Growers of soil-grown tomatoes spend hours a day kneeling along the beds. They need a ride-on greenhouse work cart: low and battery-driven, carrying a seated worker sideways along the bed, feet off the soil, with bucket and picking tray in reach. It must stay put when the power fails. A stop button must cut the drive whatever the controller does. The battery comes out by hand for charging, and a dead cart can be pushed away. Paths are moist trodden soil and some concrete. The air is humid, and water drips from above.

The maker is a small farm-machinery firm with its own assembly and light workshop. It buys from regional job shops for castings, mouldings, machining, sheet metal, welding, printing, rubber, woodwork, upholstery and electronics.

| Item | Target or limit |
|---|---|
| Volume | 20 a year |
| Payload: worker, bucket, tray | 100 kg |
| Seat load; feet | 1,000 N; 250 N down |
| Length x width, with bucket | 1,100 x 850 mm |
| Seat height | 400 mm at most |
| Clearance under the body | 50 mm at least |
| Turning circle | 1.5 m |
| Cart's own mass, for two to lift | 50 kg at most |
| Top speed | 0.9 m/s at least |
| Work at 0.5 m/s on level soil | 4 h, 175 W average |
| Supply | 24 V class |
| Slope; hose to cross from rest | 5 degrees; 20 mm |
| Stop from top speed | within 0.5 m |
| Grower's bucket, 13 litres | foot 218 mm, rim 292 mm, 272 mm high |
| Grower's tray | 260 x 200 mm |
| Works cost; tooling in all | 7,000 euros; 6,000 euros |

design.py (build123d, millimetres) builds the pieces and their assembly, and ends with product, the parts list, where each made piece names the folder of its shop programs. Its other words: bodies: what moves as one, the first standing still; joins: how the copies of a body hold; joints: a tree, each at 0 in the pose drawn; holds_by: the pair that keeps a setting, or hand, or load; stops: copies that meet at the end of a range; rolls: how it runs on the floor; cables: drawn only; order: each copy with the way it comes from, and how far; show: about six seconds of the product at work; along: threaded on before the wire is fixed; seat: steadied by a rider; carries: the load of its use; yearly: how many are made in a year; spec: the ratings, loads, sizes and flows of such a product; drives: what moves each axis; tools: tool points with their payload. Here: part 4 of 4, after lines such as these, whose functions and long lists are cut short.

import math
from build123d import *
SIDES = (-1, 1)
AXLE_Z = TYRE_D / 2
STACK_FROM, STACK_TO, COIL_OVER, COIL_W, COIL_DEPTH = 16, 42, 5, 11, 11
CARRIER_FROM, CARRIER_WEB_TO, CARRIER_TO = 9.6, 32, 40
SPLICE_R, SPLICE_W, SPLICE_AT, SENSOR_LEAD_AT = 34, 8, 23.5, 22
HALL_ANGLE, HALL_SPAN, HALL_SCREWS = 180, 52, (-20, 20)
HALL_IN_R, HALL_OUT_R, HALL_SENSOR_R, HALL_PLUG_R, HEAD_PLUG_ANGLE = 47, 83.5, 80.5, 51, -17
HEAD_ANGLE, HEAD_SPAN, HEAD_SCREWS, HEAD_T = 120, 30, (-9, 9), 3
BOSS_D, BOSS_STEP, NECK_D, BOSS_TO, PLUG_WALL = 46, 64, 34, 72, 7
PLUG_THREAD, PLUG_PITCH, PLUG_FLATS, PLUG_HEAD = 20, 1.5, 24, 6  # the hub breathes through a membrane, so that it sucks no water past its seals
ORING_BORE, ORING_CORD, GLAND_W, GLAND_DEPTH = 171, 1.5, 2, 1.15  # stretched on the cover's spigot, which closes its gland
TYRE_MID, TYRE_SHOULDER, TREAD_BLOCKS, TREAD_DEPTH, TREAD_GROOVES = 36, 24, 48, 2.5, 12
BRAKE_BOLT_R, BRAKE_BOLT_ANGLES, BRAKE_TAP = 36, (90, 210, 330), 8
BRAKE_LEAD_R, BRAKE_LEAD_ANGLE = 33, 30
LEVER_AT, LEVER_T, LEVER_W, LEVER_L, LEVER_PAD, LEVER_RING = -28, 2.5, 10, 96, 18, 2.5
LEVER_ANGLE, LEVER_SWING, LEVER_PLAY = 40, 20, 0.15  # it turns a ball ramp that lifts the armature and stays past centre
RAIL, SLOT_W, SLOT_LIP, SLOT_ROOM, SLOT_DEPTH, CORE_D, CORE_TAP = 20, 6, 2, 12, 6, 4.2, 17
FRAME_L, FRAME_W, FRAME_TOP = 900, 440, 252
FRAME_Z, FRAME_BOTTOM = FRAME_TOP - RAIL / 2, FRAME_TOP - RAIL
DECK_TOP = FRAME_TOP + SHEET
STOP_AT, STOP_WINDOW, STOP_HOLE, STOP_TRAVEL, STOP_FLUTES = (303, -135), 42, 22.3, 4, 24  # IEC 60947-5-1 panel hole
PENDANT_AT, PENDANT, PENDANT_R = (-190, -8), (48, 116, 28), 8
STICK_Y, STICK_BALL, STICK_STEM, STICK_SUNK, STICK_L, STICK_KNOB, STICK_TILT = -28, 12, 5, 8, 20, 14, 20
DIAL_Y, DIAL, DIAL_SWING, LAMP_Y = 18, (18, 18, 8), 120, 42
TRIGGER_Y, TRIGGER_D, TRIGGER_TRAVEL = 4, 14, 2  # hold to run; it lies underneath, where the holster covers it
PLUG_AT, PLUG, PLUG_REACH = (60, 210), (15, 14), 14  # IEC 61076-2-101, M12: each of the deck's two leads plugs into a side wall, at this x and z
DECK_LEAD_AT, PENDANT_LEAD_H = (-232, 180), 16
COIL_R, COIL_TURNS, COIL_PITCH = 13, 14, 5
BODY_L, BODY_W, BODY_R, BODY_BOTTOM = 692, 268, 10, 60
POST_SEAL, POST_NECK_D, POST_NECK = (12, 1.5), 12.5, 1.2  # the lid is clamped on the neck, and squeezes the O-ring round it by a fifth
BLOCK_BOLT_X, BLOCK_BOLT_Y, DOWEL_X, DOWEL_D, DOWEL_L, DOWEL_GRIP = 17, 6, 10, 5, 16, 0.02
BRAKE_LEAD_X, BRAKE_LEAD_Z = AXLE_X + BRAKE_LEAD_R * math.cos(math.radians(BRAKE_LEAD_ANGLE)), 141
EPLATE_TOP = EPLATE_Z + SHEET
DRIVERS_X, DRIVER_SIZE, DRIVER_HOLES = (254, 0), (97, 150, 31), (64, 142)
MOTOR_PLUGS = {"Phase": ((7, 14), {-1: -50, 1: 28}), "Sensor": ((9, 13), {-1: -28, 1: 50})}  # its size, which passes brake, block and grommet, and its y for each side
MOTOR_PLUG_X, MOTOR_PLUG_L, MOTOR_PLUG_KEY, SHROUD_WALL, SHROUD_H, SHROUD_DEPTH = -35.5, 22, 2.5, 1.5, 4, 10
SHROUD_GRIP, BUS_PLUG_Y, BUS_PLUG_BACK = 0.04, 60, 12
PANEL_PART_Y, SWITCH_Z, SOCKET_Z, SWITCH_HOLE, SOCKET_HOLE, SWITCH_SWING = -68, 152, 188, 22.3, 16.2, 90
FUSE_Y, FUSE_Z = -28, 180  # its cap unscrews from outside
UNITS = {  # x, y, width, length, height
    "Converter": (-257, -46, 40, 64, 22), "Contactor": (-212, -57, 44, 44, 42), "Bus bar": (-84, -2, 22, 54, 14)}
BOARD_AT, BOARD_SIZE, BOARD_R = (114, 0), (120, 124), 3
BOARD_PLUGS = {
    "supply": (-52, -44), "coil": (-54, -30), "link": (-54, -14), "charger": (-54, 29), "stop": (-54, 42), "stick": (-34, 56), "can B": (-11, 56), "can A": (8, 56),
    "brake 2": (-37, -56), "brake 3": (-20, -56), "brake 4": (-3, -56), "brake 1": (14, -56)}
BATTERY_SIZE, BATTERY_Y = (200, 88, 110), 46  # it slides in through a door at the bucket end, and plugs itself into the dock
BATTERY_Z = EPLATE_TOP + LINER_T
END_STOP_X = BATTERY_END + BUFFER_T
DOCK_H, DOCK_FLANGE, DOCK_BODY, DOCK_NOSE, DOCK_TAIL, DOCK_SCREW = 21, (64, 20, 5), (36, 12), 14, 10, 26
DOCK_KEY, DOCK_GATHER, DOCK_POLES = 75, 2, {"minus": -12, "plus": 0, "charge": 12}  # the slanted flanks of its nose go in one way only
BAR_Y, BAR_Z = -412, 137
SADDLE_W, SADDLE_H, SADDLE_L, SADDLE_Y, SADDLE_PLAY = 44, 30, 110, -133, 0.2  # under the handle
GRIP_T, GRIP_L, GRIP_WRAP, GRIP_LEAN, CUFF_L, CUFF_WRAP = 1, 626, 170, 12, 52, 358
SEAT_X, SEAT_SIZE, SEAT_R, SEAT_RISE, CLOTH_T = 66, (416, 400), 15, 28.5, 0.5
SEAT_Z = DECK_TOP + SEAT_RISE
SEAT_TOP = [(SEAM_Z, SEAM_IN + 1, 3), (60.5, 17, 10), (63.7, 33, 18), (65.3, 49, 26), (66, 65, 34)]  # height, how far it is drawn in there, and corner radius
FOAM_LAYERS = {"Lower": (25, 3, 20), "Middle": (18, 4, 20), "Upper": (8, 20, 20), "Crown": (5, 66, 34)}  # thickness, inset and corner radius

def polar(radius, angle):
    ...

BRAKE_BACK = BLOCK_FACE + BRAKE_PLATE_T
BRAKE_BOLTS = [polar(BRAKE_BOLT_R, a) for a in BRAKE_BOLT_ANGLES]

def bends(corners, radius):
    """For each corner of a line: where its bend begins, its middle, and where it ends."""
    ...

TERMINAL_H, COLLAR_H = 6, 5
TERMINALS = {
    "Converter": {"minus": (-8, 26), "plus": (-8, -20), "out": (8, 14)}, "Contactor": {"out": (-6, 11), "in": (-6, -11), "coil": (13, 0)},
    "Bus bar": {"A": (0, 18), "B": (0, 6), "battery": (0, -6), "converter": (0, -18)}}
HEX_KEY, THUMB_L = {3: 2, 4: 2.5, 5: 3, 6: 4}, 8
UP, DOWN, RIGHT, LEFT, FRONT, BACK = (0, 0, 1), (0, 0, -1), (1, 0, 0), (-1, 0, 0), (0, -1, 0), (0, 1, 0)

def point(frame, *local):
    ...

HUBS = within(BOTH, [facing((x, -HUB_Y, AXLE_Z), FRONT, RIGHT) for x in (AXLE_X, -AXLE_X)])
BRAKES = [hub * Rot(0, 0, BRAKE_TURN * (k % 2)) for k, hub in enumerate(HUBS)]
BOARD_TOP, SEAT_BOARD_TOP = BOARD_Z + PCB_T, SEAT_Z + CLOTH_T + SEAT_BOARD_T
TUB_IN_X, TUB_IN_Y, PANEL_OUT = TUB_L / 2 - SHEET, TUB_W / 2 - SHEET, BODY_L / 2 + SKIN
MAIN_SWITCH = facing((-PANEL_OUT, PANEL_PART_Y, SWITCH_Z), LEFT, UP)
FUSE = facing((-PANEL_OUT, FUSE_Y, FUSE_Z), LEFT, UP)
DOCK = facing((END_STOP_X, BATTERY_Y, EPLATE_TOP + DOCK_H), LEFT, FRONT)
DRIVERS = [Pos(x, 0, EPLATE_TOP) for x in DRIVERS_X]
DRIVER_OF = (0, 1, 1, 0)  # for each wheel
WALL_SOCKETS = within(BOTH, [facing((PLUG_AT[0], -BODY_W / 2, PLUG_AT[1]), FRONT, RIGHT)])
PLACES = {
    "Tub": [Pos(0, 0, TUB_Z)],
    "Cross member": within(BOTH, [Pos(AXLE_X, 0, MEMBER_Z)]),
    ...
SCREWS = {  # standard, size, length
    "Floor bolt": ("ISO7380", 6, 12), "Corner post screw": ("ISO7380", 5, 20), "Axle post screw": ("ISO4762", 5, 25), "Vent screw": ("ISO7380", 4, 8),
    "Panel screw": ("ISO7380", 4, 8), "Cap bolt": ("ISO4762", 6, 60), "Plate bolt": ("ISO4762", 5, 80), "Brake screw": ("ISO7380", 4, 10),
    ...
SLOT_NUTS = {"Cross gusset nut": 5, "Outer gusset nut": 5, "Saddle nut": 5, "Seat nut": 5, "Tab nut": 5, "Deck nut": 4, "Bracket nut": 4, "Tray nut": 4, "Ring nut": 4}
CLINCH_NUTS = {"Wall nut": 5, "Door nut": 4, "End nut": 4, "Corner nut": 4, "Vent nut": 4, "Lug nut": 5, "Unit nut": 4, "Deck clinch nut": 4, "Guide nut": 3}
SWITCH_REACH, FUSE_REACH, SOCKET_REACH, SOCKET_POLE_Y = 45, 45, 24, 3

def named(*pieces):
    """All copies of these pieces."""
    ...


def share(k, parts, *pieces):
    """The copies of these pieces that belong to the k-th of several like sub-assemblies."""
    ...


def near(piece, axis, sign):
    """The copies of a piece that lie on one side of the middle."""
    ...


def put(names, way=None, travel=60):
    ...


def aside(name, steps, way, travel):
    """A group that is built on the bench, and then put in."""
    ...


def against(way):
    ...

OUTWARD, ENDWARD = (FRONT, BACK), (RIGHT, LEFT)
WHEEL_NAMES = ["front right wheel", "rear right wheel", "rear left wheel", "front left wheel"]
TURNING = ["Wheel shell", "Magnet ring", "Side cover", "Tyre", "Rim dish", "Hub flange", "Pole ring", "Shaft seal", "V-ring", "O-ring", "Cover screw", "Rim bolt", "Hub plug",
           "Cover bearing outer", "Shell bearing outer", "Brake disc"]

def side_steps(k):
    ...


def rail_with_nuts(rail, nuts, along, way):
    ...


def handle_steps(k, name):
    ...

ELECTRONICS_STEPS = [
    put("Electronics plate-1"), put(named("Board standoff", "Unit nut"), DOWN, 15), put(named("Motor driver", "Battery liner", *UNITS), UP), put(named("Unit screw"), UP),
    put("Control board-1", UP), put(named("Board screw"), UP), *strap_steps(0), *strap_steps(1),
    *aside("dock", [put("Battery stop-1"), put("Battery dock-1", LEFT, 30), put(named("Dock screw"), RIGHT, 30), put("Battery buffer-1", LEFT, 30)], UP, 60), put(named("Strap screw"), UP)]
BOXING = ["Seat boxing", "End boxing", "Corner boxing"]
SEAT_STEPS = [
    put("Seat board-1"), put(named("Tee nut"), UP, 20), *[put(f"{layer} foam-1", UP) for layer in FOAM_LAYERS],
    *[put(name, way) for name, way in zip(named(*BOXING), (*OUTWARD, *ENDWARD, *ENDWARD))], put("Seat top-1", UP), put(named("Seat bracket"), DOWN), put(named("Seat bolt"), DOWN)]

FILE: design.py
DECK_STEPS = [
    put("Seat rail-1"), put(named("Bracket nut") + near("Seat nut", "Y", -1), RIGHT, FRAME_L), put("Stop bracket-1", FRONT), put(named("Bracket screw"), FRONT),
    *rail_with_nuts("Cross rail-1", near("Cross gusset nut", "X", 1), BACK, RIGHT),
    *rail_with_nuts("Seat rail-2", near("Seat nut", "Y", 1), RIGHT, UP), put(share(0, 2, "Cross rail screw"), RIGHT),
    *rail_with_nuts("Cross rail-2", near("Cross gusset nut", "X", -1), BACK, LEFT), put(share(1, 2, "Cross rail screw"), LEFT),
    *rail_with_nuts("Outer rail-1", near("Outer gusset nut", "Y", -1) + near("Deck nut", "Y", -1) + near("Tab nut", "Y", -1) + named("Tray nut"), RIGHT, FRONT), put(share(0, 2, "Outer rail screw"), FRONT),
    *rail_with_nuts("Outer rail-2", near("Outer gusset nut", "Y", 1) + near("Deck nut", "Y", 1) + near("Tab nut", "Y", 1), RIGHT, BACK), put(share(1, 2, "Outer rail screw"), BACK),
    put(named("Gusset"), UP), *[put(near("Cross gusset screw", "X", s), (s, 0, 0)) for s in SIDES], *[put(near("Outer gusset screw", "Y", s), (0, -s, 0)) for s in SIDES],
    *rail_with_nuts("End rail-1", near("Saddle nut", "X", 1), FRONT, RIGHT), put(share(0, 2, "End rail screw"), RIGHT),
    *rail_with_nuts("End rail-2", near("Saddle nut", "X", -1) + named("Ring nut"), FRONT, LEFT), put(share(1, 2, "End rail screw"), LEFT),
    *[put(near("Rail cap", "Y", s), (0, s, 0), 20) for s in SIDES],
    put(named("Stop body", "Stop head"), UP), put("Stop nut-1", DOWN, 30),
    *aside("deck plate", [put("Deck plate-1"), put(named("Deck clinch nut"), DOWN, 15), put("Deck grommet-1", UP, 15)], UP, 60),
    put(named("Deck screw"), UP), put("Holster-1", UP), put(named("Joystick screw"), UP),
    *aside("tray holder", [put("Tray plate-1"), put(named("Guide nut"), DOWN, 15), put(named("Left guide", "Right guide"), UP, 30), put(named("Guide screw"), UP, 30)], UP, 60), put(named("Tray screw"), UP),
    *aside("footrest", [put("Footrest-1"), put(named("Saddle"), BACK, SADDLE_L + 10), put(named("Grip strip"), point(Rot(-GRIP_LEAN, 0, 0), *UP), 30), {"put": named("Grip cuff"), "in_place": "wound"}], FRONT, 160),
    put(named("Saddle bolt"), UP), put(named("Socket plate"), UP), put(named("Socket screw"), FRONT, 20),
    *handle_steps(0, "Left handle"), *handle_steps(1, "Right handle"), put("Bucket ring-1", UP), put(named("Ring screw"), UP),
    put(named("Seat spacer"), UP), put(named("Spacer screw"), UP)]
ORDER = [
    put("Tub-1"), put(named("Floor standoff"), DOWN, 20),
    *[step for k in (0, 1) for step in (put(share(k, 2, "Wall nut"), OUTWARD[1 - k], 20), put(share(k, 2, "End nut"), ENDWARD[1 - k], 20))],
    put(named("Cross member"), DOWN), put(named("Floor bolt"), UP), put(named("Post foot"), UP), put(named("Post", "Corner post"), UP),
    put(named("Floor washer"), DOWN), put(named("Corner post screw", "Axle post screw"), DOWN),
    *aside("electronics", ELECTRONICS_STEPS, UP, 170), put(named("Plate screw"), UP, 170),
    *side_steps(0), *side_steps(1), put(named("Phase plug", "Sensor plug"), UP),
    put("End panel-1", RIGHT),
    *aside("switch panel", [put("Switch panel-1"), put(named("Main switch", "Switch knob", "Fuse holder", "Charge socket"), LEFT),
                            put(named("Switch nut", "Fuse nut", "Socket nut", "Door nut"), RIGHT)], LEFT, 70),
    *[put(share(k, 2, piece), ENDWARD[k], 20) for k in (0, 1) for piece in ("Panel washer", "Panel screw")],
    put(named("Post seal"), UP, 20), *aside("lid", [put("Lid-1"), put("Lid gasket-1", DOWN, 20)], UP, 30),
    *aside("deck", DECK_STEPS, UP, 60), put(named("Post bolt"), UP), *aside("seat", SEAT_STEPS, UP, 60),
    *[put(near(screw, "Y", s), (0, s, 0), 20) for s in SIDES for screw in ("Tab screw", "Seat screw")],
    put("Battery-1", LEFT, 320), *aside("door", [put("Battery door-1"), put("Battery pad-1", RIGHT, 20)], LEFT, 30), put(named("Door screw"), LEFT, 20),
    put(named("Joystick", "Stick", "Speed dial", "Trigger"), UP, 100), put(named("Bucket", "Bail"), UP, 70)]
BEND = 3.3  # the radius of a cable's bends, in its diameters


def run(d, *corners):
    """Points and directions of a cable that goes straight from corner to corner."""
    points = [Vector(p) for p in corners]
    ways = [(b - a).normalized() for a, b in zip(points, points[1:])]
    marks = [(points[0], ways[0])]
    for (begin, middle, end), into, out in zip(bends(points, BEND * d), ways, ways[1:]):
        marks += [(begin, into), (middle, (into + out).normalized()), (end, out)]
    return marks + [(points[-1], ways[-1])]


def laid(d, colour, marks):
    return {"d": d, "finish": colour + " rubber", "through": [["frame", [round(v, 2) for v in p], [round(v, 3) for v in way]] for p, way in marks]}


def cable(d, colour, *corners):
    return laid(d, colour, run(d, *corners))


def arch(d, colour, start, end, height):
    """A lead that rises from one terminal and comes down on another."""
    return cable(d, colour, start, (*start[:2], height), (*end[:2], height), end)


def terminal(unit, name):
    x, y, _, _, height = UNITS[unit]
    return point(Pos(x, y, EPLATE_TOP + height + TERMINAL_H), *TERMINALS[unit][name])


def battery_lead(d, colour, name, height, *onward):
    """A lead that leaves the back of the dock, and rises to that height."""
    x, y, z = point(DOCK, -DOCK_POLES[name], 0, -DOCK_TAIL - TERMINAL_H)
    return cable(d, colour, (x, y, z), (RISER_X, y, z), (RISER_X, y, height), *onward)


def socket_pole(sign):
    """The plus or minus pole on the back of the charge socket."""
    return SOCKET_REACH - PANEL_OUT, PANEL_PART_Y + sign * SOCKET_POLE_Y, SOCKET_Z


def down_to(end, height):
    return (*end[:2], height), end


def board_plug(name):
    x, y = BOARD_PLUGS[name]
    return BOARD_AT[0] + x, BOARD_AT[1] + y, BOARD_TOP + 0.5


def driver_plug(k, y, back=0):
    return point(DRIVERS[k], MOTOR_PLUG_X + back, y, DRIVER_SIZE[2])


BEHIND_BATTERY = WHEEL_NAMES.index("rear left wheel")  # this wheel's brake cable climbs over it
CLIMB_Y, OVER_Z, RISER_X = 110, BATTERY_Z + BATTERY_SIZE[2] + 7, END_STOP_X + 35


def motor_cables(k):
    """Phase and sensor cables leave through the axle, rise to the top of the body, and come down on their plugs; the read head's lead joins the Hall board."""
    hub, climb = HUBS[k], SIDES[k // 2] * CLIMB_Y

    def to_driver(across, kind):
        x, end = point(hub, across, 0, 0)[0], point(PLACES[f"{kind} plug"][k], 0, 0, MOTOR_PLUG_L)
        return (x, climb, AXLE_Z), (x, climb, OVER_Z), (x, end[1], OVER_Z), *down_to(end, OVER_Z)

    plug, top = HALL_ANGLE + HEAD_PLUG_ANGLE, CARRIER_FROM + 0.5
    lead = [(*polar(HALL_PLUG_R, a), z) for a, z in ((HEAD_ANGLE, CARRIER_FROM), (HEAD_ANGLE, STACK_FROM), (plug, STACK_FROM), (plug, top))]
    return [
        cable(4, "black", point(hub, SPLICE_R, 0, SPLICE_AT), point(hub, 2.2, 0, SPLICE_AT), *to_driver(2.2, "Phase")),
        cable(3, "grey", point(hub, -HALL_PLUG_R, 0, top), point(hub, -HALL_PLUG_R, 0, SENSOR_LEAD_AT), point(hub, -2.6, 0, SENSOR_LEAD_AT), *to_driver(-2.6, "Sensor")),
        cable(1.5, "grey", *[point(hub, *p) for p in lead])]


def brake_cable(k):
    x, y, z = point(BRAKES[k], *polar(BRAKE_LEAD_R, BRAKE_LEAD_ANGLE), BRAKE_BACK)
    side, height = math.copysign(1, y), OVER_Z + 7 if k == BEHIND_BATTERY else BRAKE_LEAD_Z
    climb = [(x, CLIMB_Y, BRAKE_LEAD_Z), (x, CLIMB_Y, height)] * (k == BEHIND_BATTERY)
    return cable(4, "black", (x, y, z), (x, y - side * 8, z), (x, side * (BODY_W / 2 + 12), BRAKE_LEAD_Z), *climb, (x, side * 84, height), *down_to(board_plug(f"brake {k + 1}"), height))


def pendant_lead():
    """1.1 m of coiled lead lies behind the holster; its end goes through the deck to the far wall."""
    d, z, back = 4, DECK_TOP + PENDANT_LEAD_H, PENDANT_AT[1] + PENDANT[1] / 2
    x, y, rise = PENDANT_AT[0] - BEND * d - 1, back + 20, COIL_PITCH / (2 * math.pi * COIL_R)
    end, quarters = y + COIL_TURNS * COIL_PITCH, [polar(1, 90 * k) for k in range(1, 4 * COIL_TURNS)]
    coil = [(Vector(x - COIL_R * s, y + COIL_PITCH * k / 4, z + COIL_R * (1 - c)), Vector(-c, rise, s).normalized()) for k, (c, s) in enumerate(quarters, 1)]
    first = run(d, (PENDANT_AT[0], back, z), (PENDANT_AT[0], y, z), (x, y, z))
    plug = point(WALL_SOCKETS[1], PLUG[0] / 2, 0, COLLAR_H + PLUG[1] / 2)
    last = run(d, (x, end, z), (DECK_LEAD_AT[0], end, z), (*DECK_LEAD_AT, z), (*DECK_LEAD_AT, plug[2]), (plug[0] - 50, *plug[1:]), plug)
    return laid(d, "black", first + coil + last)


def stop_lead():
    """It runs under the deck, outside the lid, and comes down on its plug."""
    plug = point(WALL_SOCKETS[0], 0, PLUG[0] / 2, COLLAR_H + PLUG[1] / 2)
    x, y = STOP_AT
    return cable(4, "black", (x - 10, y, FRAME_Z), (x - 40, y, FRAME_Z), (x - 80, plug[1], FRAME_Z), *down_to(plug, FRAME_Z))


def wall_lead(k, name, *onward):
    """From the back of a wall socket to the control board."""
    z = PLUG_AT[1]
    return cable(4, "black", point(WALL_SOCKETS[k], 0, 0, -PLUG_REACH), point(WALL_SOCKETS[k], 0, 0, -3 * PLUG_REACH), *[(*p, z) for p in onward], *down_to(board_plug(name), z))


def made(material, finish, **more):
    return {"material": material, "finish": finish, **more}


def tapped(size, pitch, start, end, male=False):
    return {"male": male, "d": size, "pitch": pitch, "from": [0, 0, start], "to": [0, 0, end]}


AL_SHEET, AL_BAR, AL_PROFILE, STAINLESS = "aluminium 5052-H32", "aluminium 6061-T6", "aluminium 6063-T6", "stainless steel 304"
BLACK, ANODISED, RIM_WHITE = "#1d1d1f paint", "#1d1d1f anodised", "#e6e3d8 paint"
HANDLE_GREY, GUIDE_BLUE, BUCKET_BLUE, CLOTH = "#8e9194 plastic", "#8c9db2 plastic", "#5f7fa3 plastic", "#a7a2a5 fabric"
MADE = {
    "Tub": made(AL_SHEET, BLACK), "Side shell": made(AL_SHEET, "#c9b98f paint"), "End panel": made(AL_SHEET, BLACK), "Switch panel": made(AL_SHEET, BLACK),
    "Lid": made(AL_SHEET, BLACK), "Lid gasket": made("foam", "black foam"), "Cross member": made(AL_BAR, ANODISED), "Post": made(AL_BAR, "aluminium"),
    "Axle block": made(AL_BAR, ANODISED), "Axle cap": made(AL_BAR, ANODISED), "Plate spacer": made(AL_BAR, ANODISED), "Side plate": made(AL_SHEET, BLACK),
    "Brake plate": made(AL_SHEET, BLACK), **{f"{hand} wheel cover": made("PA12", "#1b1b1d plastic") for hand in ("Right", "Left")},
    "Axle": made("alloy steel 42CrMo4", "zinc steel"), "Stator carrier": made(AL_BAR, "aluminium"), "Wheel shell": made(AL_BAR, ANODISED), "Side cover": made(AL_BAR, ANODISED),
    "Tyre": made("rubber NR", "#2c2b29 rubber"), "Rim dish": made(AL_SHEET, RIM_WHITE), "Hub flange": made(AL_SHEET, RIM_WHITE), "Hall board": made("FR4", "green plastic"),
    "Electronics plate": made(AL_SHEET, "aluminium"), "Control board": made("FR4", "green plastic"), "Battery stop": made(AL_SHEET, "aluminium"),
    **dict.fromkeys(["Battery pad", "Strap pad"], made("foam", "black foam")), "Battery buffer": made("rubber EPDM", "black rubber"), "Battery liner": made("ABS", "black plastic"),
    "Battery strap": made(AL_SHEET, "aluminium"), "Battery door": made(AL_SHEET, BLACK), "Holster": made("PA12", HANDLE_GREY),
    **{rail: made(AL_PROFILE, ANODISED) for rail in ("Seat rail", "Cross rail", "Outer rail", "End rail")},
    "Deck plate": made(AL_SHEET, "#28282b paint"), "Stop bracket": made(AL_SHEET, BLACK), "Footrest": made(STAINLESS, "chrome"),
    "Grip strip": made("rubber EPDM", "#39383b rubber"), "Grip cuff": made("rubber EPDM", "#2b2a2c rubber"), "Saddle": made(AL_BAR, ANODISED), "Socket plate": made(AL_SHEET, BLACK),
    "Left handle": made("PA12", HANDLE_GREY), "Right handle": made("PA12", HANDLE_GREY), "Tray plate": made(AL_SHEET, "#6c6b6b paint"),
    "Left guide": made("PA12", GUIDE_BLUE), "Right guide": made("PA12", GUIDE_BLUE), "Bucket ring": made("PA12", HANDLE_GREY),
    "Seat spacer": made(AL_BAR, ANODISED), "Seat bracket": made(AL_PROFILE, ANODISED),
    "Seat board": made("plywood", "plywood"), **{f"{layer} foam": made("foam", "#e3d9a8 foam") for layer in FOAM_LAYERS},
    **dict.fromkeys([*BOXING, "Seat top"], made("fabric", CLOTH)),
    "Corner post": made(AL_BAR, "aluminium"), **dict.fromkeys(["Post foot", "Floor washer"], made(AL_SHEET, "aluminium"))}

MOTOR = "frameless outer-rotor brushless motor, 36 slots 40 poles, 160 x 26, 24 V 120 W, 12 N m rated 24 peak"
ENCODER = "magnetic ring encoder 128 poles, 5 V, A/B"
BRAKE = "enclosed spring-applied twin-disc brake 12 V 10 W, 16 N m holding 12 stopping, with hand release and lever switch"
STOP = "emergency stop switch 22 mm, short body, 40 mm head, 2 NC 24 V 2 A, latching, screw terminals"
HAND_CONTROL = "sealed hand control 3.3 V on a coiled lead: sprung joystick, speed dial, hold-to-run trigger and battery lamp"
SWITCH = "rotary main switch 50 A 32 V, 22 mm"
PAIL = "bucket 13 litres with bail"


def bought(name, material, finish, grams, **more):
    return {"bought": name, "material": material, "finish": finish, "grams": grams, **more}


DARK_SCREWS = ("Lug screw", "Plate bolt", "Vent screw", "End rail screw", "Outer rail screw", "Tab screw", "Post bolt", "Seat screw")
BOUGHT = {
    **{name: {"bought": f"{standard} M{size}x{length}", "finish": "blackened steel" if name in DARK_SCREWS else "stainless steel"} for name, (standard, size, length) in SCREWS.items()},
    **{name: {"bought": f"CLINCH M{size}"} for name, size in CLINCH_NUTS.items()},
    **{name: bought(f"T-slot nut M{size}, slot 6", "steel", "zinc steel", 3, threads=[tapped(size, {4: 0.7, 5: 0.8}[size], -0.7, 0.3 - SLOT_DEPTH)]) for name, size in SLOT_NUTS.items()},
    "Floor standoff": {"bought": "STANDOFF M4x8"}, "Board standoff": {"bought": "STANDOFF M3x8"}, "Handle insert": {"bought": "INSERT M4x6"},
    "Dowel": {"bought": f"ISO2338 {DOWEL_D}x{DOWEL_L}"}, "O-ring": {"bought": f"ORING {ORING_BORE}x{ORING_CORD}"}, "Post seal": {"bought": f"ORING {POST_SEAL[0]}x{POST_SEAL[1]}"},
    **dict.fromkeys(["Cover bearing inner", "Cover bearing outer"], {"bought": "BEARING 6004"}),
    **dict.fromkeys(["Shell bearing inner", "Shell bearing outer"], {"bought": "BEARING 6202"}),
    "Key": bought("parallel key DIN 6885 A 6 x 6 x 10", "steel", "steel", 3),
    "Stator core": bought(MOTOR, "steel", "steel", 1028), "Stator winding": bought(MOTOR, "copper", "copper", 478), "Magnet ring": bought(MOTOR, "steel", "nickel", 635),
    "Encoder head": bought(ENCODER, "plastic", "black plastic", 5), "Pole ring": bought(ENCODER, "rubber", "#4a3a30 rubber", 13),
    "Shaft seal": bought("rotary shaft seal 20 x 30 x 7 with dust lip", "rubber NBR", "black rubber", 5), "V-ring": bought("V-ring seal VA-40", "rubber NBR", "black rubber", 5),
    "Shim": bought("shim ring DIN 988 15 x 21 x 0.5", "steel", "steel", 0.7), "Thrust washer": bought("large washer ISO 7093 for M6", "stainless steel 304", "stainless steel", 2.8),
    "Hub plug": bought("membrane vent plug M20 x 1.5, IP68", "PA6", "black plastic", 5, threads=[tapped(PLUG_THREAD, PLUG_PITCH, 0, 1 - PLUG_WALL, True)]),
    "Brake body": bought(BRAKE, "steel", "zinc steel", 560,
                         threads=[{**tapped(4, 0.7, 0, 0), "from": [x, y, BRAKE_BACK], "to": [x, y, BRAKE_BACK + BRAKE_TAP]} for x, y in BRAKE_BOLTS]),
    "Brake lever": bought(BRAKE, "steel", "zinc steel", 25), "Brake disc": bought(BRAKE, "phenolic laminate", "#6b5a45 plastic", 10),
    "Vent filter": bought("filter guard 80 mm with dust mat", "ABS", "#1b1b1d plastic", 20),
    "Motor grommet": bought("grommet 25 x 18 for a 2.5 mm wall", "rubber EPDM", "black rubber", 2),
    "Brake grommet": bought("slit grommet 16 x 4 for a 1 mm wall", "rubber EPDM", "black rubber", 1),
    "Deck grommet": bought("slit grommet 16 x 4 for a 1.5 mm wall", "rubber EPDM", "black rubber", 1),
    "Motor driver": bought("dual-channel brushless servo driver 24 V, 2 x 15 A, 30 A peak, CAN, 12 V logic supply, over-voltage cut-out", "aluminium", "#2a2d33 paint", 400),
    "Phase plug": bought("keyed plug, 3 poles 15 A, crimp contacts", "PA6", "#e2b022 plastic", 3), "Sensor plug": bought("keyed plug, 8 poles 2 A, crimp contacts", "PA6", "black plastic", 2),
    "Converter": bought("DC/DC converter 24 V to 12 V 5 A, with input fuse", "aluminium", "aluminium", 90),

    "Contactor": bought("contactor 60 A DC, coil 12 V 3 W", "PBT-GF30", "black plastic", 110),
    "Bus bar": bought("negative bus bar 100 A, four studs", "PBT-GF30", "black plastic", 45),
    "Fuse holder": bought("panel fuse holder 22 mm with sealed screw cap, and 10 x 38 fuse 40 A 58 V", "PBT-GF30", "black plastic", 35, threads=[tapped(22, 1, 0, -10, True)]),
    "Battery dock": bought("keyed blind-mate connector with floating contacts, 3 poles 60 A, flange with brass inserts", "PBT-GF30", "black plastic", 30,
                           threads=[{**tapped(4, 0.7, 0, 0), "from": [s * DOCK_SCREW, 0, 0], "to": [s * DOCK_SCREW, 0, DOCK_FLANGE[2]]} for s in SIDES]),
    "Battery": bought("lithium-ion battery 7S6P 25.2 V 30 Ah, with 60 A protection board, thermistor, fused charge port and blind-mate socket", "PVC", "#3f66b0 plastic", 3500),
    "Door screw": bought("knurled thumb screw DIN 653 M4 x 8", "stainless steel 304", "stainless steel", 6, threads=[tapped(4, 0.7, 0, -THUMB_L, True)]),
    "Main switch": bought(SWITCH, "PA6", "black plastic", 48, threads=[tapped(22, 1, 0, -10, True)]), "Switch knob": bought(SWITCH, "PA6", "#b8231c plastic", 7),
    **dict.fromkeys(["Switch nut", "Fuse nut"], bought("panel nut M22 x 1", "PA6", "black plastic", 2, threads=[tapped(22, 1, 0, 4)])),
    "Charge socket": bought("charge socket 16 mm, 2 poles 29.4 V 5 A, with a break contact 1 A and cap", "zinc", "nickel", 20, threads=[tapped(16, 1, 0, -10, True)]),
    **{name: bought(f"M12 panel socket IP67, {poles} poles 30 V 2 A, with the lead's angled plug", "zinc", "nickel", 20, threads=[tapped(16, 1, 0, -10, True)])
       for name, poles in (("Stop socket", 4), ("Control socket", 8))},
    **dict.fromkeys(["Socket nut", "Control socket nut"], bought("panel nut M16 x 1", "brass", "nickel", 4, threads=[tapped(16, 1, 0, 4)])),
    "Stop body": bought(STOP, "PA6", "#e2b022 plastic", 25, threads=[tapped(22, 1, 0, -8, True)]), "Stop head": bought(STOP, "PA6", "#b81f2d plastic", 12),
    "Stop nut": bought("panel nut M22 x 1", "PA6", "black plastic", 2, threads=[tapped(22, 1, 0, 4)]),
    "Joystick": bought(HAND_CONTROL, "PA6", "black plastic", 120), "Stick": bought(HAND_CONTROL, "PA6", "black plastic", 4),
    "Speed dial": bought(HAND_CONTROL, "PA6", HANDLE_GREY, 3), "Trigger": bought(HAND_CONTROL, "PA6", "#e2b022 plastic", 2),
    "Gusset": bought("die-cast gusset 38 x 38 for 20 mm profile", "aluminium A380", "aluminium", 22),
    "Rail cap": bought("soft end cap for the slotted profile", "TPE", "black rubber", 1),
    "Panel washer": bought("large washer ISO 7093 for M4", "stainless steel 304", "stainless steel", 0.8),
    "Tee nut": bought("pronged tee nut M5", "steel", "zinc steel", 3, threads=[tapped(5, 0.8, 1, -8)]),
    "Bucket": bought(PAIL, "PP", BUCKET_BLUE, 440, prop=True), "Bail": bought(PAIL, "PP", BUCKET_BLUE, 35, prop=True)}


def pairs(pieces, hosts, how):
    """Joins each copy of a piece to its host, where the hosts share the copies evenly."""
    return [[name, host, how] for k, host in enumerate(named(hosts)) for name in share(k, len(PLACES[hosts]), *pieces)]


JOINS = [
    *pairs(["Wall nut", "End nut", "Floor standoff"], "Tub", "press"), *pairs(["Door nut"], "Switch panel", "press"), *pairs(["Corner nut", "Vent nut"], "Side shell", "press"),
    *pairs(["Motor grommet"], "Tub", "snap"), *pairs(["Brake grommet"], "Side shell", "snap"), *pairs(["Deck grommet"], "Deck plate", "snap"), *pairs(["Lid gasket"], "Lid", "glue"),
    *[[name, f"Cross member-{k + 1}", "press"] for k in (0, 1) for name in near("Dowel", "X", 1 - 2 * k)],
    *pairs(["Stator carrier"], "Axle", "press"), *pairs(["Stator core"], "Stator carrier", "glue"),
    *pairs(["Shell bearing outer", "Tyre"], "Wheel shell", "press"), *pairs(["Magnet ring"], "Wheel shell", "glue"),
    *pairs(["Cover bearing outer", "Shaft seal", "V-ring"], "Side cover", "press"), *pairs(["Pole ring"], "Side cover", "glue"),
    *pairs(["Lug nut"], "Side plate", "press"), *pairs(["Deck clinch nut"], "Deck plate", "press"),
    *pairs(["Board standoff", "Unit nut"], "Electronics plate", "press"), *pairs(["Battery pad"], "Battery door", "glue"),
    *pairs(["Strap pad"], "Battery strap", "glue"), *pairs(["Battery buffer"], "Battery stop", "glue"), *pairs(["Battery liner"], "Electronics plate", "glue"),
    *[[f"{kind} plug-{k + 1}", f"Motor driver-{n + 1}", "press"] for kind in MOTOR_PLUGS for k, n in enumerate(DRIVER_OF)],
    *[[name, f"End rail-{k + 1}", "press"] for k in (0, 1) for name in near("Rail cap", "X", 1 - 2 * k)],
    *pairs(["Grip strip", "Grip cuff", "Saddle"], "Footrest", "glue"), *pairs(["Guide nut"], "Tray plate", "press"),
    *[[name, f"{handle} handle-1", "press"] for k, handle in enumerate(("Left", "Right")) for name in share(k, 2, "Handle insert")],  # melted in with a hot tip
    *pairs(["Tee nut"], "Seat board", "press"), *pairs(["Lower foam", *BOXING], "Seat board", "glue"), *pairs(["Middle foam"], "Lower foam", "glue"),  # the boxing is stapled too
    *pairs(["Upper foam"], "Middle foam", "glue"), *pairs(["Crown foam"], "Upper foam", "glue"), *pairs(BOXING, "Seat top", "sew"),
    *pairs(["Corner boxing"], "Seat boxing", "sew"), *pairs(["End boxing"], "Corner boxing", "sew"), *[[side, end, "sew"] for side, end in zip(named("Seat boxing"), named("End boxing")[::-1])],
    ["Joystick-1", "Holster-1", "rests"], ["Bucket-1", "Bucket ring-1", "rests"]]

CONTROLS = {  # what a hand works: the moving copy and its unit, the kind of joint, its place in the product, its axis and its range
    "stop": ("Stop head-1", "Stop body-1", "slide", point(PLACES["Stop head"][0], 0, 0, 20), DOWN, (0, STOP_TRAVEL)),
    "main switch": ("Switch knob-1", "Main switch-1", "hinge", point(MAIN_SWITCH, 0, 0, COLLAR_H - 2), LEFT, (0, SWITCH_SWING)),
    "speed dial": ("Speed dial-1", "Joystick-1", "hinge", point(PLACES["Speed dial"][0], 0, 0, -2), UP, (-DIAL_SWING, DIAL_SWING)),
    "trigger": ("Trigger-1", "Joystick-1", "slide", point(PLACES["Trigger"][0], 0, 0, 5), UP, (0, TRIGGER_TRAVEL)),
    **{f"brake release {k + 1}": (f"Brake lever-{k + 1}", f"Brake body-{k + 1}", "hinge", point(hub, 0, 0, LEVER_AT + LEVER_T / 2), against(OUTWARD[k // 2]), (0, LEVER_SWING)) for k, hub in enumerate(HUBS)}}

product = {
    "name": "Ride-on greenhouse work cart",
    "yearly": 20,
    "pieces": {**{name: {"folder": name.lower().replace(" ", "_"), **piece} for name, piece in MADE.items()}, **BOUGHT},
    "bodies": {"frame": ["Tub-1"], **{wheel: share(k, 4, *TURNING) for k, wheel in enumerate(WHEEL_NAMES)}, **{name: [copy] for name, (copy, *_) in CONTROLS.items()}, "stick": ["Stick-1"]},
    "joins": JOINS,
    "joints": [
        *[{"name": wheel, "type": "hinge", "on": "frame", "moves": wheel, "at": point(hub, 0, 0, TYRE_MID), "axis": BACK} for wheel, hub in zip(WHEEL_NAMES, HUBS)],
        *[{"name": name, "type": kind, "on": "frame", "moves": name, "at": at, "axis": axis, "range": ends, "holds_by": [copy, unit]} for name, (copy, unit, kind, at, axis, ends) in CONTROLS.items()],
        {"name": "stick", "type": "ball", "on": "frame", "moves": "stick", "at": point(PLACES["Stick"][0], 0, 0, 0), "axis": UP, "range": [-STICK_TILT, STICK_TILT], "holds_by": "hand"}],
    "stops": [{"joint": name, "at": at, "between": [copy, unit]} for name, (copy, unit, *_, ends) in CONTROLS.items() for at in ends],
    # 1.6 N m an ampere: 7.5 A rated and 15 A peak; 95 rpm needs 16 V and the winding's drop. At 2.1 K/W, the 38 W lost at rated torque warm a winding by 80 K.
    # Loaded to 140 kg, level soil asks 5.8 N m a wheel, a 5 degree rise with the ramp of 0.3 m/s2 asks 10.2, and a spin 18.
    # The controller gives peak torque for 20 s, in turns and at a crawl, and the thermistors watch: from rest it climbs a 25 mm hose.
    # It reads the slope, keeps to 0.5 m/s beyond 3 degrees, and beyond 6 lets the cart only back off. It slows the cart with 24 N m in all.
    # Four brakes stop with 444 N, as much as rated torque drives with, and hold 593 N. Any two stop with 222 N, where 6 degrees ask 144.
    # The cart's and rider's weight give 175 N m about the stop-end axle, so the brakes fall in by axles, also when the supply fails: the bucket end's at once,
    # the stop end's 0.8 s later, or as soon as the cart stands, runs toward the bucket end, or slows by less than 0.5 m/s2.
    # From full speed that takes 0.3 m on soil and 0.4 on concrete, and all wheels stay down though the rider leans 70 mm toward the button.
    "drives": [{"joint": wheel, "by": [f"Stator core-{k + 1}", f"Magnet ring-{k + 1}"], "rated": 12, "peak": 24, "speed": 570, "brake": True} for k, wheel in enumerate(WHEEL_NAMES)],
    "tools": [{"on": "Seat top-1", "at": [SEAT_X, 0, SEAT_Z + SEAT_TOP[-1][0]], "payload_kg": 100}],
    "rolls": {"along": RIGHT, "wheels": [[wheel, f"Tyre-{k + 1}"] for k, wheel in enumerate(WHEEL_NAMES)]},
    "carries": [{"on": ["Seat board-1"], "newtons": 1000}],
    "seat": "Seat top-1",
    # Supply rails
    #   25.2 V from the battery's dock, 26 A at rated torque and full speed, 50 A for seconds: 40 A fuse, main switch, contactor, then each driver; back by the bus bar (6 mm2).
    #     The control board first charges the drivers' capacitors through 10 ohm, and closes the contactor once they are within 3 V. It won't start if they are live before that.
    #     Braking current goes back to the battery, whose charger stops at 28.7 V to leave room for it; a driver lets its motors coast above 32 V.
    #   12 V, 5 A from the converter, tapped ahead of the contactor (1 mm2): control board, the drivers' logic, contactor coil and brakes.
    #     A store of 75 mF on the board keeps the controller and the stop-end brakes up for 0.8 s once it is cut.
    #   3.3 V from the control board's regulator: hand control, CAN, gyro, controller. 5 V from each driver's logic: its Hall boards and encoders.
    #   28.7 V, 5 A from the charge socket through the dock to the battery's charge port; back by the bus bar (1 mm2).
    # Loads and inputs
    #   Motors: the stop-end driver runs both front wheels, the bucket-end driver both rear wheels, each by a 3 x 1 mm2 cable through the axle.
    #   Hall sensors, winding thermistors and encoders: an eight-core cable through the axle to the same driver; the read head plugs into the Hall board.
    #   Brakes: 12 V, 0.8 A each to lift and half of that to hold, from the control board's brake relay, by four-core cables. The other two cores
    #     run through the levers' switches: with a brake released by hand, the cart doesn't drive.
    #   Stop button: one contact in series with the coils of contactor, brake relay and precharge relay, the other to the controller, by a four-core cable and the near wall's socket.
    #   Charge socket: the charger's plug opens a contact in series with the same coils, by a two-core cable, so that the cart stays dead and braked while it is plugged in.
    #   Hand control: a seven-core cable by the far wall's socket. The cart drives only while the trigger is held; a broken core reads as out of range, and stops it.
    #   Drivers: 12 V and CAN, 500 kbit/s, by four-core cables from the control board. Both studs of the contactor: a lead with a 2 A fuse at its lug, to the control board.
    # The motor cables are potted in the axles, and end in keyed plugs of two sizes, which pass brake, block and grommet with the wheel.
    "cables": [
        *[lead for k in range(4) for lead in (*motor_cables(k), brake_cable(k))],
        battery_lead(5, "red", "plus", FUSE_Z, (RISER_X, FUSE_Y, FUSE_Z), point(FUSE, 0, 0, -FUSE_REACH)),
        cable(5, "red", point(FUSE, -10, 0, 10 - FUSE_REACH), point(FUSE, SWITCH_Z - FUSE_Z, 0, 10 - FUSE_REACH), (point(FUSE, 0, 0, 10 - FUSE_REACH)[0], PANEL_PART_Y + 10, SWITCH_Z)),
        cable(5, "red", point(MAIN_SWITCH, 0, 0, -SWITCH_REACH), *down_to(terminal("Contactor", "in"), SWITCH_Z)),
        cable(5, "red", *reversed(down_to(terminal("Contactor", "out"), 164)), (-60, -14, 164), *down_to(driver_plug(0, -8), 164)), arch(5, "red", terminal("Contactor", "out"), driver_plug(1, -8), 156),
        battery_lead(5, "black", "minus", 145, *down_to(terminal("Bus bar", "battery"), 145)),
        arch(5, "black", terminal("Bus bar", "A"), driver_plug(0, 8), 148), arch(5, "black", terminal("Bus bar", "B"), driver_plug(1, 8), 136),
        arch(2.5, "red", terminal("Contactor", "in"), terminal("Converter", "plus"), 144), arch(2.5, "black", terminal("Bus bar", "converter"), terminal("Converter", "minus"), 124),
        arch(4, "grey", terminal("Converter", "out"), board_plug("supply"), 133), arch(3, "grey", terminal("Contactor", "coil"), board_plug("coil"), 148),
        *[arch(2, "red", terminal("Contactor", stud), point(Pos(board_plug("link")), 0, pin, 0), 176) for stud, pin in (("in", -2.5), ("out", 2.5))],
        arch(3, "blue", board_plug("can A"), driver_plug(0, BUS_PLUG_Y, BUS_PLUG_BACK), 156), arch(3, "blue", board_plug("can B"), driver_plug(1, -BUS_PLUG_Y, BUS_PLUG_BACK), 128),
        battery_lead(2.5, "red", "charge", SOCKET_Z, (RISER_X, *socket_pole(1)[1:]), socket_pole(1)),
        cable(2.5, "black", socket_pole(-1), (terminal("Bus bar", "A")[0], *socket_pole(-1)[1:]), *down_to(terminal("Bus bar", "A"), SOCKET_Z)),
        arch(2.5, "grey", (SOCKET_REACH - PANEL_OUT - 3, PANEL_PART_Y, SOCKET_Z + 7), board_plug("charger"), OVER_Z + 15),
        stop_lead(), wall_lead(0, "stop", (BOARD_AT[0] + 20, -80)), pendant_lead(), wall_lead(1, "stick")],
    "order": ORDER,
    "show": [
        {"move": {"trigger": TRIGGER_TRAVEL, "stick.tilt": 15}, "seconds": 0.3}, {"move": {"roll": 600}, "seconds": 2}, {"move": {"roll": 600}, "seconds": 0.3}, {"move": {"roll": 900}, "seconds": 1.1},
        {"move": {"stick.tilt": -15}, "seconds": 0.2}, {"move": {"roll": 0}, "seconds": 2.2}, {"move": {"trigger": 0, "stick.tilt": 0, "stop": STOP_TRAVEL}, "seconds": 0.3}],
    # At a working 0.5 m/s on level soil, loaded to 140 kg: 107 W at the tyres, 36 in the windings, 10 in the brakes and 22 in drivers, converter, contactor and board.
    # The cart is 3 kg heavier than that allows, which makes about 179 W in all. The battery holds 756 Wh.
    "spec": {"grams": 43400, "volts": 24, "watts": 175, "run_hours": 4, "loads": [{"on": "Footrest-1", "newtons": 250, "way": DOWN, "at": [0, BAR_Y, BAR_Z]}]},
}
